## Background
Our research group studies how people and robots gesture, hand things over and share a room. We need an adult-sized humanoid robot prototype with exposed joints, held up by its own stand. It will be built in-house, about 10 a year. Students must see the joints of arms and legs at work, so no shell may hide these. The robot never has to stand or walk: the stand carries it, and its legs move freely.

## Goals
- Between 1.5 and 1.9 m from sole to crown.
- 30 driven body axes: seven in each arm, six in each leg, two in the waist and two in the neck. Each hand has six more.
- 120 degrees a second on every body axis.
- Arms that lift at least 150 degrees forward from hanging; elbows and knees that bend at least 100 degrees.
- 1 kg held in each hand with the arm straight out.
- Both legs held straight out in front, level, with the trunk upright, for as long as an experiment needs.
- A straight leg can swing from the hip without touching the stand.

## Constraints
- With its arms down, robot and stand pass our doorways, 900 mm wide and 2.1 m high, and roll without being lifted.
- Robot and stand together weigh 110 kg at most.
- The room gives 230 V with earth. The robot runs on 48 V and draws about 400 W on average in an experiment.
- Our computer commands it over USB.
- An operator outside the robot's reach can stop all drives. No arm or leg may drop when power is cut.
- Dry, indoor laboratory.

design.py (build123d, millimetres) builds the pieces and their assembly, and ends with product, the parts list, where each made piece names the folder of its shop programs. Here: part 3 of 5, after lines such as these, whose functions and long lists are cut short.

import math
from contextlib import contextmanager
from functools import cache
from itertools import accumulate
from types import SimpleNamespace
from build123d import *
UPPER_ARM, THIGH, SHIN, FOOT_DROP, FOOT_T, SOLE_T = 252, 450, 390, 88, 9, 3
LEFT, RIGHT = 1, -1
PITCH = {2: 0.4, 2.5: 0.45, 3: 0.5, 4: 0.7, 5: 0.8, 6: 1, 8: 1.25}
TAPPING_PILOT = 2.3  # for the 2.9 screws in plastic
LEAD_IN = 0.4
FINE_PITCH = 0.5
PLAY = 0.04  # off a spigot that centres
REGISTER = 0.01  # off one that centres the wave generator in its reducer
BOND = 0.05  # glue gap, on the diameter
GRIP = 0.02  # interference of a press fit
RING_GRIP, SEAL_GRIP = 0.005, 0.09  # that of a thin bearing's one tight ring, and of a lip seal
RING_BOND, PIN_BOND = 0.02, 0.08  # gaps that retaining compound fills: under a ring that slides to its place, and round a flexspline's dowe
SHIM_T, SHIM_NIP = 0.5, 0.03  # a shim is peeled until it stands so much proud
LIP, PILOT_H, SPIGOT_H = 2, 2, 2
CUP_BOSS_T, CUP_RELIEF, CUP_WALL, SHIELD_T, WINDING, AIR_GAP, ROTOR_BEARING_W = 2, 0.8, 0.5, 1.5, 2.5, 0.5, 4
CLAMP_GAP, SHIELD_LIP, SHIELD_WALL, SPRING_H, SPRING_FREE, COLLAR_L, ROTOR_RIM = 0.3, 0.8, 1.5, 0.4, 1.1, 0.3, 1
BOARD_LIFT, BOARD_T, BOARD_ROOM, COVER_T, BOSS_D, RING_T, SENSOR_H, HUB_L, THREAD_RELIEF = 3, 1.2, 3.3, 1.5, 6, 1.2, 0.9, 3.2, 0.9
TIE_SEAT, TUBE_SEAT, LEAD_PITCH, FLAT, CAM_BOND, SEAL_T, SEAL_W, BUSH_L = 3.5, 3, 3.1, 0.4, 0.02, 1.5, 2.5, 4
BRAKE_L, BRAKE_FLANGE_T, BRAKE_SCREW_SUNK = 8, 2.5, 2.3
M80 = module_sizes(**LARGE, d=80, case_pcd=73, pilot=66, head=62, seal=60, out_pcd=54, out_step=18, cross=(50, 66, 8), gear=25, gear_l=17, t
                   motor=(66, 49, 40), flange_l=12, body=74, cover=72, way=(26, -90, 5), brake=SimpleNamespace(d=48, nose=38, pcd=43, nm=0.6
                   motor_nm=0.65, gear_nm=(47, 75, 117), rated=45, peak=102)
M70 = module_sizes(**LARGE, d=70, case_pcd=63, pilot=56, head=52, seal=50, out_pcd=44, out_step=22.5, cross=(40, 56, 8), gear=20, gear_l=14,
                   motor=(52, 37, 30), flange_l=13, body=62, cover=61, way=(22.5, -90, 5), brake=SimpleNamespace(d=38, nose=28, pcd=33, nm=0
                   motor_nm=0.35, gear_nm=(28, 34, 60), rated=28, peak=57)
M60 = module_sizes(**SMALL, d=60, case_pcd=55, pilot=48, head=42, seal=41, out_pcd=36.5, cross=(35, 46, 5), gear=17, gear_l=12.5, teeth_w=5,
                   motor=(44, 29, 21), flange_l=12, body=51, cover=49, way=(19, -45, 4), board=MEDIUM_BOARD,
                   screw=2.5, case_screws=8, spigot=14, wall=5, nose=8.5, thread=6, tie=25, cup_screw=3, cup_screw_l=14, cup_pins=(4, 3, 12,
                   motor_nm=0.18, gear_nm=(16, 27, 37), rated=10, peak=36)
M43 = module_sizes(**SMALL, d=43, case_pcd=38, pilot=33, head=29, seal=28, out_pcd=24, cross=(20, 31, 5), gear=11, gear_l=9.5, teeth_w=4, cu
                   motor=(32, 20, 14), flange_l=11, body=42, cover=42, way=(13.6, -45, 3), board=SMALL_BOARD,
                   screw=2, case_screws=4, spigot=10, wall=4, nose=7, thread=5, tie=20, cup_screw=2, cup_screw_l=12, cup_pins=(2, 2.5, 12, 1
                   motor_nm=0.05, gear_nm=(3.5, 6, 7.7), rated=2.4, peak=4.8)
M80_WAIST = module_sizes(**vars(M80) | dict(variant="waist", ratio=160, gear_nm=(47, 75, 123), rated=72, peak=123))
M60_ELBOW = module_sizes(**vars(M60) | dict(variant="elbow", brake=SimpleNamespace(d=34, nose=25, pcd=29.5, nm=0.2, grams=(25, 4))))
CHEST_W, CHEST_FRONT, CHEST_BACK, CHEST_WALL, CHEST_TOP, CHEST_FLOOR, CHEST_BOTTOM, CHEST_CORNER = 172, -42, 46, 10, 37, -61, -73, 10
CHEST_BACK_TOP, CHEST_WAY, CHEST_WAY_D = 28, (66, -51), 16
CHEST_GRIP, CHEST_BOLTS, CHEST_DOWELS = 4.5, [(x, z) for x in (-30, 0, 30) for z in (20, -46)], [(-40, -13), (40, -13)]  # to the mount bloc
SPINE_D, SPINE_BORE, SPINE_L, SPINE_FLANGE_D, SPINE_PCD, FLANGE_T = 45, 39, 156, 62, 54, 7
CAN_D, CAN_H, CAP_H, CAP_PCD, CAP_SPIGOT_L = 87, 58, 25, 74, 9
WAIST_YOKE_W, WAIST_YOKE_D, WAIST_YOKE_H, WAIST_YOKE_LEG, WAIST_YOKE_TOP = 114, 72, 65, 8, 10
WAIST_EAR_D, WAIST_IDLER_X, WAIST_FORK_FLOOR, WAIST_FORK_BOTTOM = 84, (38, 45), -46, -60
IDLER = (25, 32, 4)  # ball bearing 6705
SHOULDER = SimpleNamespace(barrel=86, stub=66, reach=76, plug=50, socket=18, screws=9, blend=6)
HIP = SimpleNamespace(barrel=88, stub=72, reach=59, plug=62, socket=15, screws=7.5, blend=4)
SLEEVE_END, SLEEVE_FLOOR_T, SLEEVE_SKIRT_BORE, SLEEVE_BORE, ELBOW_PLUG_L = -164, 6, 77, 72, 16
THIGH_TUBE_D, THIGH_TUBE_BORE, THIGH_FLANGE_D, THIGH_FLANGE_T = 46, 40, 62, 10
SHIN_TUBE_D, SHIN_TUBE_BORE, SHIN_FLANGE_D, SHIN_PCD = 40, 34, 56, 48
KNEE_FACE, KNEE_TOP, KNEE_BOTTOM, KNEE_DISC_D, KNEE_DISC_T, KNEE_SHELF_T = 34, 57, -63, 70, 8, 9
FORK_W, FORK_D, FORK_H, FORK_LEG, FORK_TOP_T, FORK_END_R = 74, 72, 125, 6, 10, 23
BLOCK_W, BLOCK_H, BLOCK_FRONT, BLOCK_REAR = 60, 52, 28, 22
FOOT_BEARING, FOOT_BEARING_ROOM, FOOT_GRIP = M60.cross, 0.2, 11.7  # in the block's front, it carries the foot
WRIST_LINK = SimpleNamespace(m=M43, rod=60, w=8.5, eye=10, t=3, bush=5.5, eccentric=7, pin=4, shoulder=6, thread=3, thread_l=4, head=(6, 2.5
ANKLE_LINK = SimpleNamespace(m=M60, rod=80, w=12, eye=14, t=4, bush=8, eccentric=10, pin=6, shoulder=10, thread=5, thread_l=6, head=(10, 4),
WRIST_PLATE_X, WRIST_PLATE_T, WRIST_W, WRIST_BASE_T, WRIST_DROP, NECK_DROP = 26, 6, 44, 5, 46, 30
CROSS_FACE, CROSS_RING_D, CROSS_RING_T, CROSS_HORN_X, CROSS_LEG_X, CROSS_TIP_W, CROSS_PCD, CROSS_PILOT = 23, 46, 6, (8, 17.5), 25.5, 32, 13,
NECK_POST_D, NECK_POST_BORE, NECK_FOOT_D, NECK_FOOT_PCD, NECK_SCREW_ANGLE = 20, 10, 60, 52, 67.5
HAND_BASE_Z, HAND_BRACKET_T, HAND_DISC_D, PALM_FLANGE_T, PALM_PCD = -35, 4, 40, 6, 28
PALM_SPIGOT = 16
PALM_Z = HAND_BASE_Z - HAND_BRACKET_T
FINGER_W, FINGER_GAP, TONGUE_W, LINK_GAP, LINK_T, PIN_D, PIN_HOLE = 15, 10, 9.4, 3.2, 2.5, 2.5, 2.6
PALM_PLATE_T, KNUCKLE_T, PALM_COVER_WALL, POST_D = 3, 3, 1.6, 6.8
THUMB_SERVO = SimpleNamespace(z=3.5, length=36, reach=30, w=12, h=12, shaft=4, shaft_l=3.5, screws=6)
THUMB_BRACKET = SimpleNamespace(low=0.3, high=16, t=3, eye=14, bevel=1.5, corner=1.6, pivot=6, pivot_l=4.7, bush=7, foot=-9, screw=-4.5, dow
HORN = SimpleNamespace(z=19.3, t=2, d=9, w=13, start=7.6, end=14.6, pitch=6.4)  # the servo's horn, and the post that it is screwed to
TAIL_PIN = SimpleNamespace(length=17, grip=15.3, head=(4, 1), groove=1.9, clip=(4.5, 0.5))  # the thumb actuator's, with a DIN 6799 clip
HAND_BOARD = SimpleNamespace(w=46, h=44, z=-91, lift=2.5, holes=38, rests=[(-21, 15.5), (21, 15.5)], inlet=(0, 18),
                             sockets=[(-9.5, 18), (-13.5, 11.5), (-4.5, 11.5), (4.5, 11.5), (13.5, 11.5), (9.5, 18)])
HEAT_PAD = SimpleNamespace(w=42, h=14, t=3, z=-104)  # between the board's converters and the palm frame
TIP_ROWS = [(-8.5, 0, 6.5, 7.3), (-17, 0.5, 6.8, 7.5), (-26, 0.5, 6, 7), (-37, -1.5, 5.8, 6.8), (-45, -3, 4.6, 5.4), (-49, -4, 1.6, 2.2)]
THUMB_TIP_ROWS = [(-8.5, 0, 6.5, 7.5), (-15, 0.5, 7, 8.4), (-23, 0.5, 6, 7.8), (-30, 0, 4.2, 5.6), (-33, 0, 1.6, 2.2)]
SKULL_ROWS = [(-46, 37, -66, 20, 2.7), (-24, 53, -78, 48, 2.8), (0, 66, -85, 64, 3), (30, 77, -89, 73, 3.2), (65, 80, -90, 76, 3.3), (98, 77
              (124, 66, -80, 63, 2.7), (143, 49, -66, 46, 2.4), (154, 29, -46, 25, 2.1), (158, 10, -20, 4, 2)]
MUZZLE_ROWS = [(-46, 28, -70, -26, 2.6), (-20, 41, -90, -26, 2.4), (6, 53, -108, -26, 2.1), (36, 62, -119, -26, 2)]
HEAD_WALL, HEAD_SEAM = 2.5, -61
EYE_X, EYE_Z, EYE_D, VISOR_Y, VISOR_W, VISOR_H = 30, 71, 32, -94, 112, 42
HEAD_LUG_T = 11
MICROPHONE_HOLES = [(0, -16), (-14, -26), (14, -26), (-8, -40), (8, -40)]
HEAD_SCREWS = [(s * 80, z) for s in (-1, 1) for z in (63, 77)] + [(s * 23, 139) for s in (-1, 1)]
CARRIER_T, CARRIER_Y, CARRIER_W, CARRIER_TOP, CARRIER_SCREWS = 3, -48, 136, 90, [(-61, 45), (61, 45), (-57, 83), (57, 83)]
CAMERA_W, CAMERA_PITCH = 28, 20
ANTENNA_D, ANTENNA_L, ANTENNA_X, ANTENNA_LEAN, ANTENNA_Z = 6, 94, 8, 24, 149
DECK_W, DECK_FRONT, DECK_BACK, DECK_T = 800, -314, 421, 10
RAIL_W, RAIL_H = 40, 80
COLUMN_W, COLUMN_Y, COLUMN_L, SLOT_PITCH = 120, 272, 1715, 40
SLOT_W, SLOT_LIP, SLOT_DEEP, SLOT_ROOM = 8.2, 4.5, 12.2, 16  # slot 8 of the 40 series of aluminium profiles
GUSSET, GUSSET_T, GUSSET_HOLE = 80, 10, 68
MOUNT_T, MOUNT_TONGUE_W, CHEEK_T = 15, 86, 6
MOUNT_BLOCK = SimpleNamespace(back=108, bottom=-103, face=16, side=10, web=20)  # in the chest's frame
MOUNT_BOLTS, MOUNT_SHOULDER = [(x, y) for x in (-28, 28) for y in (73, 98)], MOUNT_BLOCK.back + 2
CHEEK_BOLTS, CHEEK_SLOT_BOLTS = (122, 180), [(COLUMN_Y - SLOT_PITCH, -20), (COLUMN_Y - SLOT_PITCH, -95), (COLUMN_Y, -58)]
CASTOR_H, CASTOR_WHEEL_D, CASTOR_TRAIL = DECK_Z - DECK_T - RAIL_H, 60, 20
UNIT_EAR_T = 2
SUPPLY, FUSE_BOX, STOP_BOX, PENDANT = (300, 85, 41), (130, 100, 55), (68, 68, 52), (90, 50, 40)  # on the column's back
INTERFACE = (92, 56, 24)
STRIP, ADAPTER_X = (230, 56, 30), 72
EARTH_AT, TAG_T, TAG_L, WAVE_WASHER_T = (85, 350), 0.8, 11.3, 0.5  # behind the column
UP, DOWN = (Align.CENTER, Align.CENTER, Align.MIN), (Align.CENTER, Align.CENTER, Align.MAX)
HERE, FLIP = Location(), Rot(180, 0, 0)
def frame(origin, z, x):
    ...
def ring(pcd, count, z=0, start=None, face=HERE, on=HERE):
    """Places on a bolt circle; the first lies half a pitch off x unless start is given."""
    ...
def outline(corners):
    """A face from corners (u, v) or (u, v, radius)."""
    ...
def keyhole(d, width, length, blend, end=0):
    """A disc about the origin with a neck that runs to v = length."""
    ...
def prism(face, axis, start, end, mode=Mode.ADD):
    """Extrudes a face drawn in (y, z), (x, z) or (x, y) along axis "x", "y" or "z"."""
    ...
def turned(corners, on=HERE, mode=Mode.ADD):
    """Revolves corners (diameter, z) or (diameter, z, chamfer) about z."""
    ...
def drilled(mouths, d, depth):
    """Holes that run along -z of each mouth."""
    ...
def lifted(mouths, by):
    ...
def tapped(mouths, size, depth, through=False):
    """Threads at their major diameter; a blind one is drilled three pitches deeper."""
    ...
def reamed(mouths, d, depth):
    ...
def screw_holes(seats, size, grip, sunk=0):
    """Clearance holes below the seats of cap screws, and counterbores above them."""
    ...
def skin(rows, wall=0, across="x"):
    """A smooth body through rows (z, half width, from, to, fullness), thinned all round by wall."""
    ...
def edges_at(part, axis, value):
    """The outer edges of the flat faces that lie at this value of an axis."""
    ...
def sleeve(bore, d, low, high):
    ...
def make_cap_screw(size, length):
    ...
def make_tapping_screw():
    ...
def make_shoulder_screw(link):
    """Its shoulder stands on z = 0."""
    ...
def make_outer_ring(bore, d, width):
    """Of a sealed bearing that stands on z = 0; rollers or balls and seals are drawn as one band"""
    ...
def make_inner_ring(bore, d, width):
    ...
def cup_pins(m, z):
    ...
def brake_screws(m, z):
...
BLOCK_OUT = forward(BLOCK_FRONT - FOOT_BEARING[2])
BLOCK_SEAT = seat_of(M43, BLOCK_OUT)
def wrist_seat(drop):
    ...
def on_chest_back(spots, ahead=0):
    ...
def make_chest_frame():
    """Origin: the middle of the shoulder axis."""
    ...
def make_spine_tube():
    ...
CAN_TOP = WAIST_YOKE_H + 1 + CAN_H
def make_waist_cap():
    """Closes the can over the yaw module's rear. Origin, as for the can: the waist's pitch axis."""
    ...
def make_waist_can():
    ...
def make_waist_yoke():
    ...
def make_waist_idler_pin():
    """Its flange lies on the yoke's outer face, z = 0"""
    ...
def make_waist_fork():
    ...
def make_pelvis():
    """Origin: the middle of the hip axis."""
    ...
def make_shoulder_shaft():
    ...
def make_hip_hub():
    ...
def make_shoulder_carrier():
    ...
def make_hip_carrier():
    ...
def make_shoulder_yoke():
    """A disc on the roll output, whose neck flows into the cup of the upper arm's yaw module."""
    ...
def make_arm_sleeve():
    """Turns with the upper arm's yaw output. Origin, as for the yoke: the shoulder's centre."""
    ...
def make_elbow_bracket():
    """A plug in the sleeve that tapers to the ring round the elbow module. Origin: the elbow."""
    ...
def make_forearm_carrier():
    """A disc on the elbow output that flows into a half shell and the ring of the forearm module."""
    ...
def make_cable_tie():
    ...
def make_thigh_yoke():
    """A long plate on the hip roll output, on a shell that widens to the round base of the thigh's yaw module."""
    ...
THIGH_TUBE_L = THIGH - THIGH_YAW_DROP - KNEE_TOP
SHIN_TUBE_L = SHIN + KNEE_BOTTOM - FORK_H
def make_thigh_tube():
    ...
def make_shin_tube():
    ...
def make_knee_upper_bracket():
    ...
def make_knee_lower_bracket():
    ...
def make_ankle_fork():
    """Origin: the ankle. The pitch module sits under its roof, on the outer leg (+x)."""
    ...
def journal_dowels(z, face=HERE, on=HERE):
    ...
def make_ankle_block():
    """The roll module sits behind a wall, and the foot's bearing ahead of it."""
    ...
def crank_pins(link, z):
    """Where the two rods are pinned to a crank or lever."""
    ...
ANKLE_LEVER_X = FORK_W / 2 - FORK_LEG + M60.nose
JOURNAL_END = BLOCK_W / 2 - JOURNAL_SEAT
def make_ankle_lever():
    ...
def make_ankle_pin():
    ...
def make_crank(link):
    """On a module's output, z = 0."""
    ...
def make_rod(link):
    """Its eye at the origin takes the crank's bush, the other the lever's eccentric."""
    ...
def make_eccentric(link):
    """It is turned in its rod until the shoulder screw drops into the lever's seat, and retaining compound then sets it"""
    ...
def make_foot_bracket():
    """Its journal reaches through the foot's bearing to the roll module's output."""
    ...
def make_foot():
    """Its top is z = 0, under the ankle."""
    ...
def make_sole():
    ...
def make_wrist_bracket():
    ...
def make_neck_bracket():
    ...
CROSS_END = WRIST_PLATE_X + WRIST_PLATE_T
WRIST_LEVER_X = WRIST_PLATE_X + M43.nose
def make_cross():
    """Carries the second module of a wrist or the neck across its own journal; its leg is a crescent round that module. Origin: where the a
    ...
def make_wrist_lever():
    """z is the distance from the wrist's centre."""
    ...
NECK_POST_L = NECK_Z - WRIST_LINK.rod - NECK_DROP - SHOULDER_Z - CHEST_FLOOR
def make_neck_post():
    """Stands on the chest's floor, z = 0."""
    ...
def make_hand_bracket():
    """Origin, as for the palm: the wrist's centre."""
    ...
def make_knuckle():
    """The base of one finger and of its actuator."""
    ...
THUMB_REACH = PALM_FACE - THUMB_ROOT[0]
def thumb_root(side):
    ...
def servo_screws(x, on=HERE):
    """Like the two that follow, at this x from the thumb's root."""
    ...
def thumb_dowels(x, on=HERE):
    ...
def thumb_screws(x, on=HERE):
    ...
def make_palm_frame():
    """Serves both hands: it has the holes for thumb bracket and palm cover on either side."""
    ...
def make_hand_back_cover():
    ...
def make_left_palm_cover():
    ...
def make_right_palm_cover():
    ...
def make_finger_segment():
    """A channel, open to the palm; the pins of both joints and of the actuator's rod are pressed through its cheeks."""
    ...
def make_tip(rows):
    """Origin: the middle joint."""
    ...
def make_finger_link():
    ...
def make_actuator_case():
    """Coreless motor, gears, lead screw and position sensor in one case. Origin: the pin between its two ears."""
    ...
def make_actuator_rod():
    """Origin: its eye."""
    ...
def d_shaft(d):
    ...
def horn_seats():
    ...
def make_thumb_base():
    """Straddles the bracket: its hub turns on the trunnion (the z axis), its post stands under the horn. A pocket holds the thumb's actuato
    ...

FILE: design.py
def make_thumb_bracket():
    """It bears the thumb on a trunnion under the servo and in a bush over it, so that the servo only turns it"""
    b, side = THUMB_BRACKET, THUMB_SERVO.w / 2
    with BuildPart() as bracket:
        for z in (b.low, b.high):
            prism(Rot(0, 0, -90) * keyhole(b.eye, 2 * side, THUMB_REACH, 5), "z", z, z + b.t)
        chamfer([edge for edge in edges_at(bracket, Axis.Z, b.high + b.t) if edge.center().X < THUMB_SERVO.reach], b.bevel)  # where the covers close in toward the wrist
        prism(outline([(THUMB_SERVO.reach, b.foot), (THUMB_REACH, b.foot), (THUMB_REACH, b.high), (THUMB_SERVO.reach, b.high)]), "y", -side, side)
        fillet(bracket.edges().filter_by(Axis.Y).filter_by_position(Axis.X, THUMB_SERVO.reach - 0.1, THUMB_SERVO.reach + 0.1).sort_by(Axis.Z)[1:], b.corner)
        turned([(0, b.low), (b.pivot, b.low), (b.pivot, -b.pivot_l, LEAD_IN), (0, -b.pivot_l)])
        reamed([Pos(0, 0, b.high + b.t)], b.bush, b.t)
        with Locations((-b.eye / 2, 0, b.high)):  # the servo's shaft comes in this way, on the side that a grip doesn't load
            Box(b.eye, THUMB_SERVO.shaft + 0.3, b.t, align=UP, mode=Mode.SUBTRACT)
        screw_holes(servo_screws(THUMB_REACH), 2, THUMB_REACH - THUMB_SERVO.reach)
        tapped(thumb_screws(THUMB_REACH), 3, THUMB_REACH - THUMB_SERVO.reach, through=True)
        reamed(thumb_dowels(THUMB_REACH), PIN_D - GRIP, 4)
    return bracket.part


def make_thumb_servo_case():
    """Its shaft is the z axis."""
    s, side = THUMB_SERVO, THUMB_SERVO.w / 2
    with BuildPart() as case:
        prism(outline([(s.reach, -side), (s.reach, side), (s.reach - s.length, side, 5), (s.reach - s.length, -side, 5)]), "z", s.z, s.z + s.h)
        chamfer(case.edges().filter_by(Axis.Y).group_by(Axis.X)[-1], 1.5)
        drilled([Pos(0, 0, s.z + s.h)], 6.1, s.h - 1)
        drilled(servo_screws(s.reach), 2, 6.5)
    return case.part


def make_thumb_servo_shaft():
    """The spline for the horn is drawn as a flat"""
    s, top = THUMB_SERVO, THUMB_SERVO.z + THUMB_SERVO.h + 0.3
    with BuildPart() as shaft:
        turned([(0, s.z + 1.1), (6, s.z + 1.1), (6, top), (0, top)])
        prism(d_shaft(s.shaft), "z", top, top + s.shaft_l)
    return shaft.part


def make_tail_pin():
    """Its head lies on z = 0."""
    p, (head, high), end = TAIL_PIN, TAIL_PIN.head, TAIL_PIN.grip + TAIL_PIN.clip[1] + PLAY
    with BuildPart() as pin:
        turned([(0, high), (head, high, 0.2), (head, 0), (PIN_D, 0), (PIN_D, -p.grip), (p.groove, -p.grip), (p.groove, -end), (PIN_D, -end), (PIN_D, -p.length, 0.3), (0, -p.length)])
    return pin.part


def make_tail_clip():
    """Open toward +x."""
    d, t = TAIL_PIN.clip
    with BuildPart() as clip:
        add(sleeve(TAIL_PIN.groove, d, 0, t))
        with Locations((d / 2, 0, 0)):
            Box(d, 1.6, t, align=UP, mode=Mode.SUBTRACT)
    return clip.part


def make_thumb_servo_horn():
    half = [(0, HORN.d / 2 - 0.5), (HORN.start + 1, HORN.w / 2, 3), (HORN.end, HORN.w / 2, 2)]
    with BuildPart() as horn:
        with BuildSketch(Plane.XY.offset(HORN.z)):
            Circle(HORN.d / 2)
            add(outline(half + [(c[0], -c[1], *c[2:]) for c in half[::-1]]))
        extrude(amount=HORN.t)
        with Locations((0, 0, HORN.z)):
            Cylinder(THUMB_BRACKET.pivot / 2, THUMB_SERVO.shaft_l, align=DOWN)
        prism(d_shaft(THUMB_SERVO.shaft), "z", HORN.z - THUMB_SERVO.shaft_l, HORN.z + HORN.t, Mode.SUBTRACT)
        screw_holes(horn_seats(), 3, HORN.t)
    return horn.part


def make_hand_board():
    with BuildPart() as board:
        with BuildSketch():
            RectangleRounded(HAND_BOARD.w, HAND_BOARD.h, 3)
            with GridLocations(HAND_BOARD.holes, 0, 2, 1):
                Circle(1.1, mode=Mode.SUBTRACT)
        extrude(amount=BOARD_T)
    return board.part


def make_heat_pad():
    """At its free thickness; the board squeezes it by a sixth."""
    with BuildPart() as pad:
        Box(HEAT_PAD.w, HEAT_PAD.h, HEAT_PAD.t, align=DOWN)
    return pad.part


# ================================================================ head
HEAD_OUT = Pos(0, 0, CROSS_FACE) * Rot(0, 0, 90)


def antenna_places():
    return [Pos(s * ANTENNA_X, 0, ANTENNA_Z) * Rot(0, s * ANTENNA_LEAN, 0) for s in (LEFT, RIGHT)]


def muzzle(wall):
    """Widens from the chin up to a shelf that slopes forward, whose edge is the smile."""
    with BuildPart() as part:
        add(skin([(MUZZLE_ROWS[0][0] - 2 - wall, *MUZZLE_ROWS[0][1:]), *MUZZLE_ROWS[1:]], 1.3 * wall))
        split(bisect_by=Plane((0, -110, 11 - 1.4 * wall), z_dir=(0, -0.65, 0.76)), keep=Keep.BOTTOM)
        if not wall:
            fillet([e for e in part.edges() if e.center().Y < -100 and e.length > 60], 4)
    return part.part

@cache
def head_shell():
    """Both halves of the head, before they are parted."""
    inner_rows = [(z - 1.1 * HEAD_WALL * max(0, z - 90) / 68 - (z < -40), *rest) for z, *rest in SKULL_ROWS]
    with BuildPart() as ear_pads:
        add(skin(SKULL_ROWS, -3))
        prism(outline([(HEAD_SEAM + 2, 88), (HEAD_SEAM + 2, 52), (-14, 48, 10), (-6, 22, 12), (38, 22, 18), (42, 88, 24)]), "x", -100, 100, Mode.INTERSECT)
    with BuildPart() as room:
        add(skin(inner_rows, HEAD_WALL))
        add(muzzle(HEAD_WALL))
        for x, z in CARRIER_SCREWS:  # blocks for the carrier's screws
            with Locations((x + math.copysign(12, x), CARRIER_Y + 7, z)):
                Box(36, 14, 12, mode=Mode.SUBTRACT)
        with Locations((0, 0, ANTENNA_Z + 6)):  # block for the antennae
            Box(36, 14, 20, mode=Mode.SUBTRACT)
        with Locations((0, HEAD_SEAM, 143)):  # the crown lug is solid
            Box(60, 2 * HEAD_LUG_T - 2, 18, mode=Mode.SUBTRACT)
    with BuildPart() as visor:
        with BuildSketch(Plane.XZ.offset(-VISOR_Y)):
            with Locations((0, EYE_Z)):
                RectangleRounded(VISOR_W - 6, VISOR_H, 9)
        with BuildSketch(Plane.XZ.offset(-VISOR_Y - 34)):
            with Locations((0, EYE_Z - 1)):
                RectangleRounded(VISOR_W + 18, VISOR_H + 18, 12)
        loft()
        fillet(edges_at(visor, Axis.Y, VISOR_Y), 3)
    with BuildPart() as lugs:
        with Locations((-72, HEAD_SEAM + 3, 70), (72, HEAD_SEAM + 3, 70)):
            Box(30, 2 * HEAD_LUG_T + 6, 30)
        with Locations((0, HEAD_SEAM, 133)):
            Box(66, 2 * HEAD_LUG_T, 24)
        fillet(lugs.edges(), 2.5)
    with BuildPart() as head:
        add(skin(SKULL_ROWS))
        for feature in (muzzle(0), visor.part, ear_pads.part, lugs.part):
            add(feature)
        add(room.part, mode=Mode.SUBTRACT)
        prism(outline([(-100, -60), (-100, -45), (-52, -45, 10), (-14, -14, 30), (90, 8), (90, -60)]), "x", -100, 100, Mode.SUBTRACT)  # jaw line, open for the neck
        for s in (LEFT, RIGHT):
            drilled([facing(s * EYE_X, VISOR_Y, EYE_Z)], EYE_D, 6)
            drilled([facing(s * EYE_X, VISOR_Y, EYE_Z)], EYE_D - 4, 25)
    return head.part


def make_face_shell():
    with BuildPart() as shell:
        add(head_shell())
        split(bisect_by=Plane.XZ.offset(-HEAD_SEAM), keep=Keep.TOP)
        screw_holes([facing(x, HEAD_SEAM - 3, z) for x, z in HEAD_SCREWS], 3, 3, HEAD_LUG_T)
        drilled([facing(x, -110, z) for x, z in MICROPHONE_HOLES], 2, 50)
    return shell.part


def make_rear_shell():
    with BuildPart() as shell:
        add(head_shell())
        split(bisect_by=Plane.XZ.offset(-HEAD_SEAM), keep=Keep.BOTTOM)
        drilled([facing(x, HEAD_SEAM, z) for x, z in HEAD_SCREWS] + [facing(x, CARRIER_Y, z) for x, z in CARRIER_SCREWS], TAPPING_PILOT, 8)
        drilled(lifted(antenna_places(), 15), ANTENNA_D + 0.2, 15)
    return shell.part


def make_antenna():
    with BuildPart() as rod:
        Cylinder(ANTENNA_D / 2, ANTENNA_L, align=UP)
        fillet(rod.edges().sort_by(Axis.Z)[-1], 2)
    return rod.part


def make_eye_lens():
    with BuildPart() as lens:
        Cylinder(EYE_D / 2 - 0.15, 2, align=UP)
    return lens.part


def camera_seats():
    return [facing(s * EYE_X + dx, CARRIER_Y, EYE_Z) * FLIP for s in (LEFT, RIGHT) for dx in (-CAMERA_PITCH / 2, CAMERA_PITCH / 2)]


def make_head_carrier():
    """A bent plate: its foot lies on the neck's output, its upright holds cameras and rear shell"""
    front, low, t = CARRIER_Y - CARRIER_T, CROSS_FACE, CARRIER_T
    with BuildPart() as carrier:
        prism(outline([(0, low), (front, low, 2 * t), (front, low + 14), (CARRIER_Y, low + 14), (CARRIER_Y, low + t, t), (0, low + t)]), "x", -HAND_DISC_D / 2, HAND_DISC_D / 2)
        with Locations((0, 0, low)):
            Cylinder(HAND_DISC_D / 2, t, align=UP)
        prism(carrier_upright(), "y", front, CARRIER_Y)
        reamed([Pos(0, 0, low + t)], M43.spigot, t)
        screw_holes(ring(M43.out_pcd, 8, t, on=HEAD_OUT), 2, t)
        drilled(ring(M43.out_pcd, 1, t, 0, on=HEAD_OUT), PIN_HOLE, t)
        screw_holes(camera_seats(), 2, t)
        drilled([facing(s * EYE_X, front, EYE_Z) for s in (LEFT, RIGHT)], 9, t)
        screw_holes([facing(x, front, z) for x, z in CARRIER_SCREWS], 3, t)
    return carrier.part


def carrier_upright():
    x, low = CARRIER_W / 2, CROSS_FACE + 14
    return outline([(-x, low, 4), (x, low, 4), (x, low + 18, 4), (x - 5, CARRIER_TOP, 6), (5 - x, CARRIER_TOP, 6), (-x, low + 18, 4)])


def make_camera():
    """A cased board camera with an M12 lens; its back is z = 0."""
    with BuildPart() as camera:
        Box(CAMERA_W, CAMERA_W, 12, align=UP)
        turned([(0, 12), (14, 12), (14, 26), (18, 26), (18, 35), (12, 35), (10, 33.5), (0, 33.5)])
        drilled([Pos(0, y, 0) * FLIP for y in (-CAMERA_PITCH / 2, CAMERA_PITCH / 2)], 2, 6)
    return camera.part


# ================================================================ stand
def slot_outline():
    """A T-slot in a face at v = 0, with the metal below."""
    half = [(SLOT_W / 2, 0), (SLOT_W / 2, -SLOT_LIP), (SLOT_ROOM / 2, -SLOT_LIP), (SLOT_ROOM / 2, -8.6), (SLOT_W / 2 + 0.4, -SLOT_DEEP)]
    return outline(half + [(-u, v) for u, v in half[::-1]])


def slotted_section(w, h):
    """A profile of the 40 series: slots every 40 mm on all four faces, round a hollow core."""
    with BuildSketch() as section:
        RectangleRounded(w, h, 3)
        for turn, wide, high in ((0, w, h), (90, h, w), (180, w, h), (270, h, w)):
            for k in range(wide // SLOT_PITCH):
                add(Rot(0, 0, turn) * Pos((k + 0.5) * SLOT_PITCH - wide / 2, high / 2) * slot_outline(), mode=Mode.SUBTRACT)
            for k in range(1, wide // SLOT_PITCH):
                with Locations(Rot(0, 0, turn) * Pos(k * SLOT_PITCH - wide / 2, high / 2 - 8)):
                    RectangleRounded(17, 9, 2, mode=Mode.SUBTRACT)
        RectangleRounded(w - 31, h - 31, 3, mode=Mode.SUBTRACT)
        with GridLocations(w - 12, h - 12, 2, 2):
            RectangleRounded(6, 6, 1.5, mode=Mode.SUBTRACT)
    return section.sketch.face()


def make_profile(w, h, length):
    with BuildPart() as profile:
        extrude(slotted_section(w, h), amount=length)
    return profile.part


SIDE_RAIL_L = DECK_BACK - DECK_FRONT - 2 * RAIL_W
DECK_Y = (DECK_FRONT + DECK_BACK) / 2


def make_column():
    return make_profile(COLUMN_W, COLUMN_W, COLUMN_L)


def make_cross_rail():
    return make_profile(RAIL_W, RAIL_H, DECK_W)


def make_side_rail():
    return make_profile(RAIL_W, RAIL_H, SIDE_RAIL_L)


def deck_screws():
    """Over the rails' top slots; x runs along the slot."""
    return ([Pos(x, y, 0) for x in (-250, 0, 250) for y in (DECK_FRONT + RAIL_W / 2, DECK_BACK - RAIL_W / 2) if x or y < 0]
            + [Pos(s * (DECK_W - RAIL_W) / 2, DECK_Y + y, 0) * Rot(0, 0, 90) for s in (LEFT, RIGHT) for y in (-230, 0, 230)])


def foot_gussets():
    """A gusset's corner is its origin: one leg runs along +x, the other up."""
    return [Pos(0, COLUMN_Y, 0) * Rot(0, 0, turn) * Pos(COLUMN_W / 2, 0, 0) for turn in (0, 90, 180, 270)]


def gusset_seats(upright):
    return [Pos(0, y, 0) * (frame((GUSSET_T, 0, GUSSET_HOLE), (1, 0, 0), (0, 0, 1)) if upright else Pos(GUSSET_HOLE, 0, GUSSET_T)) for y in (-SLOT_PITCH, 0, SLOT_PITCH)]


def make_deck():
    """Its top is z = 0."""
    with BuildPart() as deck:
        with BuildSketch():
            with Locations((0, DECK_Y)):
                RectangleRounded(DECK_W, DECK_BACK - DECK_FRONT, 4)
        extrude(amount=-DECK_T)
        screw_holes(deck_screws(), 8, DECK_T)
        tapped([g * seat * Pos(0, 0, -GUSSET_T) for g in foot_gussets() for seat in gusset_seats(False)], 8, DECK_T, through=True)
        tapped([Pos(*EARTH_AT)], 5, DECK_T, through=True)
    return deck.part


def make_gusset():
    web = GUSSET_HOLE - 10
    with BuildPart() as gusset:
        prism(outline([(0, 0), (GUSSET, 0), (GUSSET, GUSSET_T), (web, GUSSET_T), (GUSSET_T, web), (GUSSET_T, GUSSET), (0, GUSSET)]), "y", -COLUMN_W / 2, COLUMN_W / 2)
        for window in ([(14, 9, 1), (web - 8, 9, 1), (32, 27, 1)], [(9, 14, 1), (27, 32, 1), (9, web - 8, 1)]):
            prism(outline(window), "y", -COLUMN_W / 2, COLUMN_W / 2, Mode.SUBTRACT)
        screw_holes(gusset_seats(False) + gusset_seats(True), 8, GUSSET_T)
    return gusset.part


TOP_GUSSET = frame((0, COLUMN_Y - COLUMN_W / 2, 0), (0, 0, -1), (0, -1, 0))


def make_mount_block():
    """The chest bolts to its face, and its web sits on the back mount's tongue. Origin, as for the chest."""
    b, x, inner, web_top = MOUNT_BLOCK, COLUMN_W / 2, COLUMN_W / 2 - MOUNT_BLOCK.side, CHEST_BOTTOM + MOUNT_BLOCK.web
    with BuildPart() as block:
        prism(outline([(-x, CHEST_BACK_TOP, 3), (-x, b.bottom, 3), (x, b.bottom, 3), (x, CHEST_BACK_TOP, 3)]), "y", CHEST_BACK, b.back)
        for mouth, floor, corner in ((CHEST_BACK_TOP, web_top, CHEST_CORNER), (b.bottom, CHEST_BOTTOM, 6.5)):
            prism(outline([(-inner, mouth), (-inner, floor, corner), (inner, floor, corner), (inner, mouth)]), "y", CHEST_BACK + b.face, b.back, Mode.SUBTRACT)
        tapped(on_chest_back(CHEST_BOLTS), 6, b.face, through=True)
        reamed(on_chest_back(CHEST_DOWELS), 6 - GRIP, b.face)
        tapped([Pos(*at, CHEST_BOTTOM) * FLIP for at in MOUNT_BOLTS], 8, b.web, through=True)
    return block.part


def make_back_mount():
    """Reaches from the column into the mount block; its underside is z = 0."""
    x = COLUMN_W / 2
    half = [(MOUNT_TONGUE_W / 2, CHEST_BACK + MOUNT_BLOCK.face + 1, 4), (MOUNT_TONGUE_W / 2, MOUNT_SHOULDER, 8), (x, MOUNT_SHOULDER, 2), (x, COLUMN_Y - COLUMN_W / 2)]
    with BuildPart() as mount:
        prism(outline(half + [(-c[0], *c[1:]) for c in half[::-1]]), "z", 0, MOUNT_T)
        screw_holes([Pos(*at, MOUNT_T) for at in MOUNT_BOLTS], 8, MOUNT_T)
        tapped([Pos(0, 0, MOUNT_T + GUSSET_T) * TOP_GUSSET * seat * FLIP for seat in gusset_seats(False)], 8, MOUNT_T, through=True)
        tapped([frame((s * x, y, MOUNT_T / 2), (s, 0, 0), (0, 1, 0)) for s in (LEFT, RIGHT) for y in CHEEK_BOLTS], 6, 12)
    return mount.part


def make_mount_cheek():
    """Drawn flat: x is the stand's y, and y the height over the mount's underside."""
    front, top = COLUMN_Y - COLUMN_W / 2, MOUNT_T + 2
    with BuildPart() as cheek:
        prism(outline([(MOUNT_SHOULDER, top, 3), (MOUNT_SHOULDER, -6, 6), (front, -112, 6), (COLUMN_Y + 16, -112, 4), (COLUMN_Y + 16, top, 4)]), "z", 0, CHEEK_T)
        screw_holes([Pos(y, MOUNT_T / 2, CHEEK_T) for y in CHEEK_BOLTS], 6, CHEEK_T)
        screw_holes([Pos(*at, CHEEK_T) for at in CHEEK_SLOT_BOLTS], 8, CHEEK_T)
    return cheek.part


def make_slot_nut(size):
    """Its shoulders lie on z = 0, under the slot's lips; the slot runs along x."""
    half = [(3.9, 1.2), (3.9, 0), (6.75, 0), (6.75, -4), (4.4, -6.4)]
    with BuildPart() as nut:
        prism(outline(half + [(-u, v) for u, v in half[::-1]]), "x", -11, 11)
        drilled([Pos(0, 0, 1.2)], size, 8)
    return nut.part


def make_castor_fork():
    """Its top plate lies under the rail, z = 0."""
    axle = CASTOR_WHEEL_D / 2 - CASTOR_H
    with BuildPart() as fork:
        turned([(0, 11), (8, 11), (8, 0), (52, 0, 2), (52, -14), (0, -14)])
        for y in (-18, 15):
            prism(outline([(-18, -13), (18, -13), (CASTOR_TRAIL + 12, axle - 10, 8), (CASTOR_TRAIL - 12, axle - 10, 8)]), "y", y, y + 3)
        with Locations((CASTOR_TRAIL, 0, axle)):
            Cylinder(4, 40, rotation=(90, 0, 0))
    return fork.part


def make_castor_wheel():
    with BuildPart() as wheel:
        turned([(8.1, -14.8), (20, -14.8), (20, -12), (CASTOR_WHEEL_D, -12, 3), (CASTOR_WHEEL_D, 12, 3), (20, 12), (20, 14.8), (8.1, 14.8)],
               Pos(CASTOR_TRAIL, 0, CASTOR_WHEEL_D / 2 - CASTOR_H) * Rot(90, 0, 0))
    return wheel.part


def unit_seats(length):
    return [Pos(s * (length / 2 + 8), 0, UNIT_EAR_T) for s in (-1, 1)]


def make_column_unit(length, width, height, button=0):
    """A bought box that is screwed into one slot (along x). Its brackets are drawn as two ears, and its vents, terminal covers and cord grips are left off"""
    with BuildPart() as unit:
        Box(length, width, height, align=UP)
        fillet(unit.edges().filter_by(Axis.Z), 4)
        Box(length + 32, 20, UNIT_EAR_T, align=UP)
        screw_holes(unit_seats(length), 4, UNIT_EAR_T)
        if button:
            turned([(0, height), (24, height), (24, height + 16), (button, height + 16), (button, height + 30, 5), (0, height + 30)])
    return unit.part


def make_earth_tag():
    """Its wire leaves along +x."""
    with BuildPart() as tag:
        prism(Rot(0, 0, -90) * keyhole(9.5, 3.4, 7.1, 0), "z", 0, TAG_T)
        add(sideways(0, 2) * sleeve(2.4, 3.9, 6.5, TAG_L))
        drilled([Pos(0, 0, TAG_T)], 5.3, TAG_T)
    return tag.part


def make_power_strip():
    with BuildPart() as strip:
        Box(*STRIP, align=UP)
        fillet(strip.edges().filter_by(Axis.Z), 10)
        fillet(strip.edges().group_by(Axis.Z)[-1], 3)
        with Locations((-25, 0, STRIP[2])):
            with GridLocations(48, 13, 3, 2):
                Box(7, 2, 16, mode=Mode.SUBTRACT)
        with Locations((ADAPTER_X, 0, STRIP[2])):
            with GridLocations(0, 13, 1, 2):
                Box(6.4, 1.5, 34, mode=Mode.SUBTRACT)
    return strip.part


def make_adapter():
    with BuildPart() as adapter:
        Box(72, 44, 36, align=UP)
        fillet(adapter.edges(), 5)
        with GridLocations(0, 13, 1, 2):
            Box(6.4, 1.5, 16, align=DOWN)
    return adapter.part


# ================================================================ list of pieces
PIECES, MAKERS = {}, {}
ALUMINIUM, STRONG_ALLOY, STAINLESS = "aluminium 6061-T6", "aluminium 7075-T6", "stainless steel 303"
SATIN, BRIGHT, GREY, DARK, BLACK, WHITE = "#c9c7c8 anodised aluminium", "aluminium", "#8f8b86 anodised aluminium", "#55565a anodised aluminium", "black anodised aluminium", "white paint"
SLATE = "#74787c anodised aluminium"


def made(name, maker, *sizes, material=ALUMINIUM, finish=SATIN, folder=None, **more):
    PIECES[name] = {"folder": folder or name.lower().replace(" ", "_"), "material": material, "finish": finish, **more}
    MAKERS[name] = (maker, sizes)


def machined(finish, *makers, material=ALUMINIUM):
    """Aluminium pieces, each named after its function."""
    for maker in makers:
        made(maker.__name__.removeprefix("make_").replace("_", " ").capitalize(), maker, material=material, finish=finish)


def bought(name, sold_as, maker, *sizes, **more):
    PIECES[name] = {"bought": sold_as, **more}
    MAKERS[name] = (maker, sizes)


def threads(mouths, size, depth, male=False, pitch=None):
    return [{"male": male, "d": size, "pitch": pitch or PITCH[size], "from": spot(p), "to": spot(p, 0, 0, -depth)} for p in mouths]


def spot(place, *at):
    return [round(v, 10) for v in (place * Pos(*at or (0, 0, 0))).position]


def toward(place, *way):
    return [round(v, 12) for v in (place * Pos(*way)).position - place.position]


def bearing_pieces(name, sold_as, sizes, grams):
    bought(f"{name} outer ring", sold_as, make_outer_ring, *sizes, material="bearing steel", finish="ground steel", grams=round(0.6 * grams, 1))
    bought(f"{name} inner ring", sold_as, make_inner_ring, *sizes, material="bearing steel", finish="ground steel", grams=round(0.4 * grams, 1))


def size_name(m):
    return f"{m.d} {m.variant}" if m.variant else f"{m.d}"


def piece_of(m, title):
    """A variant's own piece, or else that of its size."""
    return name if (name := f"{title} {size_name(m)}") in PIECES else f"{title} {m.d}"


def reducer_pieces(m, grams):
    """The circular spline is ordered with the module's rim and bolt circle, the flexspline with its pilot bore and dowel holes."""
    gear = "strain wave reducer, short cup component set {}, {} to 1, {} N m rated, {} mean limit, {} peak".format(m.gear, m.ratio, *m.gear_nm)
    bought(f"Circular spline {size_name(m)}", gear, make_circular_spline, m, material="ductile iron", finish="blackened steel", grams=grams[0])
    bought(f"Flexspline {size_name(m)}", gear, make_flexspline, m, material="alloy steel", finish="bright steel", grams=grams[1])
    bought(f"Wave generator {size_name(m)}", gear, make_wave_generator, m, material="bearing steel", finish="bright steel", grams=grams[2])


def rear_pieces(m):
    """The brake, and the pieces whose length goes with it."""
    made(f"Output tube {size_name(m)}", make_output_tube, m, material="stainless steel 304", finish="stainless steel",
         threads=threads([Pos(0, 0, m.z_output_ring - THREAD_RELIEF)], hub_thread(m), HUB_L - THREAD_RELIEF, True, FINE_PITCH))
    made(f"Rotor shaft {size_name(m)}", make_rotor_shaft, m, material=STAINLESS, finish="stainless steel")
    made(f"Motor housing {size_name(m)}", make_motor_housing, m, finish=BRIGHT)
    if m.brake:
        brake = f"spring-applied brake {m.brake.nm} N m, 48 V 5 W, hollow, {m.brake.d} x {BRAKE_L}"
        bought(f"Brake body {m.d}", brake, make_brake_body, m, material="steel", finish="zinc steel", grams=m.brake.grams[0], threads=threads(brake_screws(m, 0), 2, BRAKE_FLANGE_T))
        bought(f"Brake disc {m.d}", brake, make_brake_disc, m, material="steel", finish="blackened steel", grams=m.brake.grams[1])


def module_pieces(m, bearing_g, motor_g):
    made(f"Bearing housing {m.d}", make_bearing_housing, m, finish=BRIGHT)
    made(f"Output flange {m.d}", make_output_flange, m, material=STAINLESS, finish="stainless steel")
    made(f"Clamp disc {m.d}", make_clamp_disc, m, material="alloy steel 42CrMo4", finish="bright steel")
    made(f"Bearing shield {m.d}", make_shield, m, finish=BRIGHT)
    made(f"Rear cover {m.d}", make_rear_cover, m, finish=BRIGHT)
    rear_pieces(m)
    bearing_pieces(f"Output bearing {m.d}", "crossed roller bearing {} x {} x {}, slim series, clearance C1".format(*m.cross), m.cross, bearing_g)
    bought(f"Bearing shim {m.d}", f"laminated shim ring {shim_bore(m)} x {m.cross[1]} x {SHIM_T}, peels by 0.025", make_bearing_shim, m,
           material="stainless steel", finish="stainless steel", grams=round(0.012 * m.cross[1], 1))
    bought(f"Output seal {m.d}", f"rotary lip seal {m.seal} x {seal_bore(m):g} x {SEAL_W}, spring-loaded PTFE", make_output_seal, m, material="PTFE", finish="black plastic",
           grams=round(0.02 * m.seal, 1))
    motor = f"frameless torque motor {m.motor[0]} x {m.stack}, bore {m.motor[2]}, {m.motor_nm} N m, 48 V"
    bought(f"Motor stator {m.d}", motor, make_stator, m, material="laminated silicon steel and copper", finish="copper", grams=motor_g[0])
    bought(f"Motor rotor {m.d}", motor, make_rotor, m, material="steel ring with neodymium magnets", finish="nickel", grams=motor_g[1])


module_pieces(M80, 80, (140, 39))
module_pieces(M70, 66, (96, 22))
module_pieces(M60, 24, (62, 15))
module_pieces(M43, 15, (29, 5))
rear_pieces(M60_ELBOW)
for sizes, gear_grams in (((M80, M80_WAIST), (215, 36, 98)), ((M70,), (160, 22, 58)), ((M60,), (118, 17, 41)), ((M43,), (58, 7, 13))):
    for size in sizes:
        reducer_pieces(size, gear_grams)
for title, size in (("large", M80), ("fused left", M80), ("fused right", M80), ("elbow", M60), ("medium", M60), ("small", M43)):
    made(f"Driver board {title}", make_driver_board, size, material="FR4", finish="green")
for size, number in ((M80, 6703), (M43, 6700)):
    magnet = size.encoder
    made(f"Blue motor housing {size.d}", make_motor_housing, size, finish="#17609c anodised aluminium", folder=f"motor_housing_{size.d}")
    made(f"Encoder hub {size.family}", make_encoder_hub, size, finish=BRIGHT, threads=threads([HERE], hub_thread(size), HUB_L, pitch=FINE_PITCH))
    bearing_pieces(f"Rotor bearing {size.family}", "ball bearing {}-2RS C3, {} x {} x 4".format(number, *size.rotor_bearing), (*size.rotor_bearing, ROTOR_BEARING_W), size.rotor_bearing[0] / 4)
    bought(f"Wave spring {size.family}", "wave spring washer for bearing {0}, {2:g} x {1:g} x {3}, {4} waves, {5} N".format(number, *spring_diameters(size), *size.spring[1:])
           + f" at {SPRING_H}, free height {SPRING_FREE}", make_wave_spring, size, material="spring steel", finish="bright steel",
           grams=round(0.023 * size.rotor_bearing[1] * size.spring[0] * size.spring[1], 2), flexible=True)
    bought(f"Encoder ring {size.family}", f"magnetic encoder ring {magnet.bore} x {magnet.d} x {RING_T}, axial nonius tracks of {magnet.pairs} and {magnet.pairs - 1} pole pairs",
           sleeve, magnet.bore, magnet.d, -RING_T, 0, material="ferrite on steel", finish="black", grams=round(0.005 * (magnet.d ** 2 - magnet.bore ** 2), 1))
    # It keeps the reducer's grease from the board, and steadies the output tube.
    bought(f"Rotor bush {size.family}", f"plain bush {size.tube[0]} x {size.bush} x {BUSH_L}, filled PTFE", sleeve, size.tube[0] + 2 * PLAY, size.bush + PLAY, 0, BUSH_L,
           material="PTFE", finish="dark grey plastic", grams=round(0.007 * (size.bush ** 2 - size.tube[0] ** 2), 1))
bearing_pieces("Idler bearing", "ball bearing 6705-2RS C3, 25 x 32 x 4", IDLER, 7)

machined(SATIN, make_waist_can, make_waist_yoke, make_shoulder_carrier, make_shoulder_yoke, make_forearm_carrier, make_hip_carrier, make_thigh_yoke, make_finger_segment)
machined(SATIN, make_knuckle, make_palm_frame, material=STRONG_ALLOY)
machined(BLACK, make_thumb_bracket, material=STRONG_ALLOY)
machined(GREY, make_chest_frame, make_arm_sleeve, make_elbow_bracket, make_wrist_bracket, make_neck_bracket, make_knee_lower_bracket)
machined(GREY, make_cross, make_hand_bracket, make_knee_upper_bracket, material=STRONG_ALLOY)
machined(DARK, make_waist_fork, make_thigh_tube, make_shin_tube, make_ankle_fork, make_ankle_block, make_ankle_pin, make_foot_bracket, make_foot, make_neck_post)
machined(DARK, make_pelvis, make_ankle_lever, material=STRONG_ALLOY)
machined(BRIGHT, make_shoulder_shaft, make_hip_hub, make_waist_idler_pin, make_deck, make_back_mount, make_mount_cheek)
machined(BRIGHT, make_wrist_lever, material=STRONG_ALLOY)
machined(SLATE, make_spine_tube, make_waist_cap)
machined(BLACK, make_mount_block)
made("Column", make_column, material="aluminium 6063-T6")
made("Cross rail", make_cross_rail, material="aluminium 6063-T6")
made("Side rail", make_side_rail, material="aluminium 6063-T6")
for title, linkage, look in (("Wrist", WRIST_LINK, BRIGHT), ("Ankle", ANKLE_LINK, DARK)):
    made(f"{title} crank", make_crank, linkage, material=STRONG_ALLOY, finish=look)
    made(f"{title} rod", make_rod, linkage, material="stainless steel 304", finish="stainless steel")
    made(f"{title} rod eccentric", make_eccentric, linkage, material="phosphor bronze", finish="bronze")
    bought(f"{title} shoulder screw, thread lock", f"precision shoulder screw {linkage.pin} x {linkage.shoulder}, M{linkage.thread}, 12.9", make_shoulder_screw, linkage,
           material="alloy steel 12.9", finish="blackened steel", threads=threads([HERE], linkage.thread, linkage.thread_l, True))
    bought(f"{title} rod bush", f"wrapped plain bush {linkage.pin} x {linkage.bush} x {linkage.t}, steel with PTFE lining", sleeve, linkage.pin + GRIP, linkage.bush + GRIP, 0, linkage.t,
           material="steel", finish="tin", grams=round(0.0055 * linkage.t * (linkage.bush ** 2 - linkage.pin ** 2), 1))
made("Sole", make_sole, material="rubber", finish="black rubber")
made("Finger tip", make_tip, TIP_ROWS, material="PA12", finish="black plastic")
made("Thumb tip", make_tip, THUMB_TIP_ROWS, material="PA12", finish="black plastic")
made("Finger link", make_finger_link, material="stainless steel 304", finish="stainless steel")
made("Thumb base", make_thumb_base, material="PA12", finish="black plastic")
made("Hand back cover", make_hand_back_cover, material="PA12", finish="#c9c7c8 paint")
made("Left palm cover", make_left_palm_cover, material="PA12", finish="black plastic")
made("Right palm cover", make_right_palm_cover, material="PA12", finish="black plastic")
made("Hand board", make_hand_board, material="FR4", finish="green")
bought("Thermal pad", f"thermal gap pad {HEAT_PAD.w} x {HEAT_PAD.h} x {HEAT_PAD.t}, 5 W/mK, adhesive on one side", make_heat_pad, material="silicone", finish="light grey rubber", grams=5)
made("Face shell", make_face_shell, material="resin", finish=WHITE)
made("Rear shell", make_rear_shell, material="resin", finish=WHITE)
made("Antenna", make_antenna, material="PA12", finish=WHITE)
made("Eye lens", make_eye_lens, material="acrylic", finish="#16161c plastic")
made("Head carrier", make_head_carrier, material="aluminium 5052-H32", finish=BRIGHT)
FINGER_DRIVE = "micro linear servo actuator, lead screw, 14 mm stroke, 180 N, 7.4 V 1.1 A, with position encoder and tail clevis"
THUMB_DRIVE = "micro servo, metal gears, 0.8 N m, 7.4 V, with encoder and horn"
bought("Finger actuator", FINGER_DRIVE, make_actuator_case, material="aluminium", finish=BLACK, grams=22)
bought("Finger actuator rod", FINGER_DRIVE, make_actuator_rod, material="stainless steel", finish="stainless steel", grams=4)
bought("Thumb servo", THUMB_DRIVE, make_thumb_servo_case, material="aluminium", finish=BLACK, grams=14,
       threads=threads(servo_screws(THUMB_SERVO.reach), 2, 6.5))
bought("Thumb servo shaft", THUMB_DRIVE, make_thumb_servo_shaft, material="steel", finish="bright steel", grams=3)
bought("Thumb servo horn", THUMB_DRIVE, make_thumb_servo_horn, material="aluminium", finish=BLACK, grams=1)
bought("Thumb bush", f"plain bush {THUMB_BRACKET.pivot} x {THUMB_BRACKET.bush} x 3, bearing polymer", sleeve, THUMB_BRACKET.pivot + PLAY, THUMB_BRACKET.bush + GRIP, -3, 0,
       material="PA6-GF30", finish="dark grey plastic", grams=0.05)

bought("Thumb tail pin", f"headed hinge pin {PIN_D} x {TAIL_PIN.length}, grooved for a retaining clip", make_tail_pin, material="stainless steel", finish="stainless steel", grams=0.7)
bought("Thumb tail clip", f"DIN6799 {TAIL_PIN.groove}", make_tail_clip, flexible=True)
bought("Camera", "USB camera 28 x 28 with M12 lens, 5 V 1 W", make_camera, material="aluminium", finish=BLACK, grams=28,
       threads=threads([Pos(0, y, 0) * FLIP for y in (-CAMERA_PITCH / 2, CAMERA_PITCH / 2)], 2, 6))
bought("Gusset", "gusset bracket 80 x 80 x 120 for slot 8 profiles", make_gusset, material="aluminium", finish=BRIGHT, grams=680)
for thread in (4, 8):
    bought(f"Slot nut M{thread}", f"T-slot nut for profile, slot 8, M{thread}, steel", make_slot_nut, thread, material="mild steel", finish="zinc steel", grams=13,
           threads=threads([Pos(0, 0, 1.2)], thread, 7.6))
CASTOR = "swivel castor 60 x 24, stem M8, brake, 60 kg"
bought("Castor fork", CASTOR, make_castor_fork, material="steel", finish="zinc steel", grams=230, threads=threads([Pos(0, 0, 11)], 8, 11, True))
bought("Castor wheel", CASTOR, make_castor_wheel, material="PA6", finish="#d8d2bc plastic", grams=70)
bought("Power supply", "enclosed power supply 48 V 1600 W, with fan and input fuse", make_column_unit, *SUPPLY, material="aluminium", finish=BRIGHT, grams=1800)
bought("Fuse box", "DC distribution box 48 V 40 A with safety contactor, braking clamp and six branch fuses", make_column_unit, *FUSE_BOX, material="ABS V0", finish="dark grey plastic", grams=600)
bought("Emergency stop", "latching emergency stop button, two channels, in a box for slot 8 profiles", make_column_unit, *STOP_BOX, 40, material="PC", finish="yellow plastic", grams=180)
bought("Pendant stop", "hand-held latching emergency stop, two channels, 5 m coiled lead, in its holder for slot 8 profiles", make_column_unit, *PENDANT, 30,
       material="PC", finish="yellow plastic", grams=160)
bought("CAN interface", "USB to CAN interface, five channels, with USB hub, 5 V", make_column_unit, *INTERFACE, material="aluminium", finish="#8c2430 anodised aluminium", grams=150)
bought("Power strip", "power strip 230 V 10 A, four earthed sockets, with overload breaker", make_power_strip, material="PC V0", finish="white plastic", grams=350)
bought("Mains adapter", "plug-in power adapter 230 V to 5 V 3 A", make_adapter, material="PC V0", finish="black plastic", grams=120)
bought("Cable tie", "cable tie 3.6 x 300, nylon, 180 N", make_cable_tie, material="PA66", finish="black plastic", grams=1.4, flexible=True)
bought("Earth tag", "crimp ring terminal M5, bare, 1.5-2.5 mm2", make_earth_tag, material="copper, tinned", finish="tin", grams=0.8)
bought("Earth spring washer", "DIN137 M5", sleeve, 5.3, 10, 0, WAVE_WASHER_T)
bought("Earth screw", "ISO4762 M5x10", make_cap_screw, 5, 10, finish="zinc steel")
bought("Tapping screw", "TAPPING 2.9x9.5", make_tapping_screw)

CENTRED = {"position": 0.02}  # the pilots that centre a flexspline


def fit(grade, d, z, on=HERE, ra=0.8):
    return {"at": spot(on, d / 2, 0, z), "size": grade, "ra": ra}


def level(d, z, within=0.03):
    return {"at": [0, d / 2, z], "place": within}


def held(*features):
    return {"general": "ISO 2768-fH", "features": list(features)}


def located(mouths, zone=0.02):
    return [{"at": spot(mouth, 0, 0, -1), "position": zone} for mouth in mouths]


def seat_in(d, mouth, grade="H8", **more):
    """A bore that runs along -z of its mouth."""
    return fit(grade, d, -1, mouth, 0.8 if grade[-1] in "67" else 1.6) | more


def seat_on(d, root, grade="h8", **more):
    """A spigot or journal that stands on z = 0 of its root."""
    return seat_in(d, root * FLIP, grade, **more)


def case_fit(m, seat, **more):
    return seat_in(m.pilot, seat * FLIP, **more)


def output_fit(m, face):
    return seat_in(m.spigot, face * FLIP)


def module_tolerances(m):
    """Its pilots and registers keep flexspline, circular spline and wave generator on the output bearing's axis."""
    pilot, spring_lip = m.cup_pilot[0], m.z_gear - SHIELD_LIP
    return {f"Bearing housing {m.d}": held(fit("H6", m.cross[1], -LIP - 1), fit("H7", seal_bore(m), 0.5), fit("h7", m.pilot - 2 * PLAY, 1), level(shim_bore(m) + 1, -LIP)),
            f"Output flange {m.d}": held(fit("js6", pilot - REGISTER, -LIP - 1) | CENTRED, fit("h7", m.seal, 0.5, ra=0.4), fit("h7", m.spigot - PLAY, m.nose + 1), seat_in(m.tube[0] + BOND, HERE),
                                         level(hub_thread(m), TUBE_SEAT), *located(cup_pins(m, -LIP))),
            f"Clamp disc {m.d}": held(fit("h6", m.cross[0] + RING_GRIP, m.z_bearing + 1), fit("H6", pilot, -LIP - 1) | CENTRED, fit("js6", pilot - REGISTER, m.z_cup - 1) | CENTRED,
                                      *located(cup_pins(m, m.z_cup))),
            f"Bearing shield {m.d}": held(fit("H6", m.rotor_bearing[1], m.z_gear - 2), fit("h6", m.motor[0] + 2 - REGISTER, m.z_gear - 0.5), level(m.rotor_bearing[1] - 1.5, spring_lip)),
            f"Rear cover {m.d}": held(fit("H9", cover_bore(m), m.z_back + 0.5, ra=1.6))}


def motor_tolerances(m):
    """Its bonded seats keep the air gap even, and its levels set the wave spring and the encoders' gaps."""
    (shaft, seat), stator = m.rotor_bearing, m.motor[0]
    return {piece_of(m, "Motor housing"): held(fit("JS6", seat + RING_BOND, m.z_back + 2), fit("H6", stator + 2, m.z_gear), fit("JS7", stator + BOND, m.z_stack - 1, ra=1.6),
                                               fit("h9", cover_bore(m) - 0.1, m.z_back + 1, ra=1.6), level(m.board.pcd + 3.5, m.z_board), level(seat - 0.8, m.z_back + 1),
                                               level(stator + 1.3, m.z_gear - SHIELD_T)),
            piece_of(m, "Rotor shaft"): held(fit("js6", shaft + RING_GRIP, m.z_gear - 2), fit("js6", shaft - RING_BOND, m.z_back + 2), fit("h6", cam_seat(m), m.z_gear + 2, Rot(0, 0, 90)),
                                             fit("js7", m.motor[2] - BOND, m.z_rotor - 1.5, ra=1.6), fit("js7", m.encoder.bore - BOND, m.z_motor_ring + 0.7, ra=1.6),
                                             fit("H7", m.bush, m.z_motor_ring + 2, ra=1.6), level(shaft + 0.8, m.z_front_bearing), level(shaft + 0.8, m.z_wall)),
            piece_of(m, "Output tube"): held(level(hub_thread(m), m.z_output_ring, 0.05))}


def tube_fits(d, length):
    return held(seat_on(d - PLAY, HERE), seat_on(d - PLAY, downward(length)))


# The play of a pilot or a glued seat is in its size as drawn; these bands keep it. Thin rings bear little interference, so their seats are held closer.
BOTH_SIDES = (HERE, ABOUT_FACE)
TOLERANCES = {
    "Chest frame": held(*(case_fit(M70, turn * CHEST_SEAT) for turn in BOTH_SIDES), seat_in(NECK_POST_D, Pos(0, 0, CHEST_FLOOR)), seat_in(SPINE_D, downward(-CHEST_BOTTOM))),
    "Spine tube": tube_fits(SPINE_D, SPINE_L),
    "Neck post": held(seat_on(NECK_POST_D - PLAY, FLIP), seat_on(M60.spigot - PLAY, Pos(0, 0, NECK_POST_L))),
    "Waist cap": held(seat_in(SPINE_D, Pos(0, 0, CAN_TOP + CAP_H)), seat_on(M80.d + 0.9, downward(-CAN_TOP))),
    "Waist can": held(seat_in(M80.d + 1, Pos(0, 0, CAN_TOP)), case_fit(M80, seat_of(M80, WAIST_YAW_OUT))),
    "Waist yoke": held(output_fit(M80, WAIST_YAW_OUT), output_fit(M80, WAIST_OUT), seat_in(IDLER[0] + 2, sideways(WAIST_YOKE_W / 2))),
    "Waist idler pin": held(fit("js6", IDLER[0] - RING_BOND, WAIST_IDLER_X[1] - WAIST_YOKE_W / 2 - 1), seat_on(IDLER[0] + 2 - PLAY, FLIP)),
    "Waist fork": held(seat_in(IDLER[1] - RING_GRIP, sideways(WAIST_IDLER_X[1]), "JS7"), case_fit(M80, seat_of(M80, WAIST_OUT))),
    "Pelvis": held(*(case_fit(M80, turn * PELVIS_SEAT) for turn in BOTH_SIDES)),
    "Shoulder yoke": held(output_fit(M80, ROLL_OUT), case_fit(M70, seat_of(M70, ARM_YAW_OUT))),
    "Arm sleeve": held(output_fit(M70, ARM_YAW_OUT), seat_in(SLEEVE_BORE, downward(-SLEEVE_END))),
    "Elbow bracket": held(seat_on(SLEEVE_BORE - PLAY, Pos(0, 0, UPPER_ARM + SLEEVE_END)), case_fit(M60, seat_of(M60, ELBOW_OUT))),
    "Forearm carrier": held(output_fit(M60, ELBOW_OUT), case_fit(M60, seat_of(M60, FOREARM_OUT))),
    "Cross": held(seat_in(M43.cross[0] + RING_GRIP, sideways(CROSS_END), "h7"), seat_in(CROSS_PILOT, sideways(CROSS_END), "H7", position=0.02), case_fit(M43, seat_of(M43, CROSS_OUT))),
    "Wrist lever": held(seat_on(CROSS_PILOT - PLAY, downward(-CROSS_END), "h7"), *located(crank_pins(WRIST_LINK, WRIST_LEVER_X + WRIST_LINK.crank_t))),
    "Hand bracket": held(output_fit(M43, CROSS_OUT), seat_in(PALM_SPIGOT, downward(-PALM_Z))),
    "Palm frame": held(seat_on(PALM_SPIGOT - PLAY, Pos(0, 0, PALM_Z)), *located(p for s in (LEFT, RIGHT) for p in thumb_dowels(THUMB_REACH + PALM_PLATE_T, thumb_root(s)))),
    "Thumb bracket": held(*located(thumb_dowels(THUMB_REACH))),
    "Thigh yoke": held(output_fit(M80, ROLL_OUT), case_fit(M80, seat_of(M80, THIGH_YAW_OUT))),
    "Thigh tube": held(output_fit(M80, downward(0)), seat_on(THIGH_TUBE_D - PLAY, downward(THIGH_TUBE_L))),
    "Knee upper bracket": held(seat_in(THIGH_TUBE_D, Pos(0, 0, KNEE_TOP)), case_fit(M80, seat_of(M80, KNEE_OUT))),
    "Knee lower bracket": held(seat_in(SHIN_TUBE_D, downward(-KNEE_BOTTOM)), output_fit(M80, KNEE_OUT)),
    "Shin tube": tube_fits(SHIN_TUBE_D, SHIN_TUBE_L),
    "Ankle fork": held(*(seat_in(IDLER[1] - RING_GRIP, turn * sideways(FORK_W / 2), "JS7") for turn in BOTH_SIDES), case_fit(M60, FORK_SEAT, position=0.1), seat_in(SHIN_TUBE_D, Pos(0, 0, FORK_H))),
    "Ankle block": held(*(seat_in(IDLER[0], turn * sideways(BLOCK_W / 2), "H7", position=0.025) for turn in BOTH_SIDES), seat_in(FOOT_BEARING[1] + BOND, forward(BLOCK_FRONT), "H7"), case_fit(M43, BLOCK_SEAT),
                        *located(p for turn in BOTH_SIDES for p in journal_dowels(JOURNAL_END, on=turn * sideways(0)))),
    "Ankle lever": held(fit("js6", IDLER[0] - RING_BOND, FORK_W / 2 - 1) | {"position": 0.025}, *located(journal_dowels(JOURNAL_END, FLIP) + crank_pins(ANKLE_LINK, ANKLE_LEVER_X + ANKLE_LINK.crank_t))),
    "Ankle pin": held(fit("js6", IDLER[0] - RING_BOND, FORK_W / 2 - 1)),
    "Foot bracket": held(seat_on(FOOT_BEARING[0] - RING_BOND, BLOCK_OUT, "h7"), output_fit(M43, BLOCK_OUT)),
}
for title, hub_name, size, stub in (("Shoulder", "Shoulder shaft", M70, SHOULDER), ("Hip", "Hip hub", M80, HIP)):
    TOLERANCES[hub_name] = held(output_fit(size, HERE), seat_on(stub.plug - 2 * PLAY, HERE))
    TOLERANCES[f"{title} carrier"] = held(seat_in(stub.plug, sideways(-stub.reach) * FLIP), case_fit(M80, ROLL_SEAT))
for title, depth in (("Wrist bracket", WRIST_DROP), ("Neck bracket", NECK_DROP)):
    TOLERANCES[title] = held(seat_in(M43.cross[1] + BOND, sideways(CROSS_END, -depth - WRIST_LINK.rod), "JS7"), case_fit(M43, wrist_seat(depth), position=0.1), output_fit(M60, downward(0)))
for title, linkage in (("Wrist", WRIST_LINK), ("Ankle", ANKLE_LINK)):  # what these leave, the eccentrics take up
    TOLERANCES[f"{title} crank"] = held(seat_in(linkage.m.spigot, FLIP, "H7"), *located(crank_pins(linkage, linkage.crank_t)))
    TOLERANCES[f"{title} rod"] = held(*located([Pos(x, 0, linkage.t) for x in (0, linkage.rod)], 0.1))
    TOLERANCES[f"{title} rod eccentric"] = held(seat_on(linkage.eccentric - BOND, HERE, "js8"))
for size in (M80, M70, M60, M43):
    TOLERANCES |= module_tolerances(size) | motor_tolerances(size)
TOLERANCES |= motor_tolerances(M60_ELBOW)
for size in (M80, M43):
    TOLERANCES[f"Blue motor housing {size.d}"] = TOLERANCES[f"Motor housing {size.d}"]
    TOLERANCES[f"Encoder hub {size.family}"] = held(fit("js7", size.encoder.bore - BOND, -0.7, ra=1.6))

# ================================================================ assembly
PLACES, BODIES, JOINS, JOINTS, LOOPS, COUPLES, DRIVES, CABLES, TOOLS = {}, {"stand": []}, [], [], [], [], [], [], []
STEPS = [[]]  # the order; a group that is being built aside stands at the end


def copy(piece, body, place):
    PLACES.setdefault(piece, []).append(place)
    BODIES.setdefault(body, []).append(name := f"{piece}-{len(PLACES[piece])}")
    return name
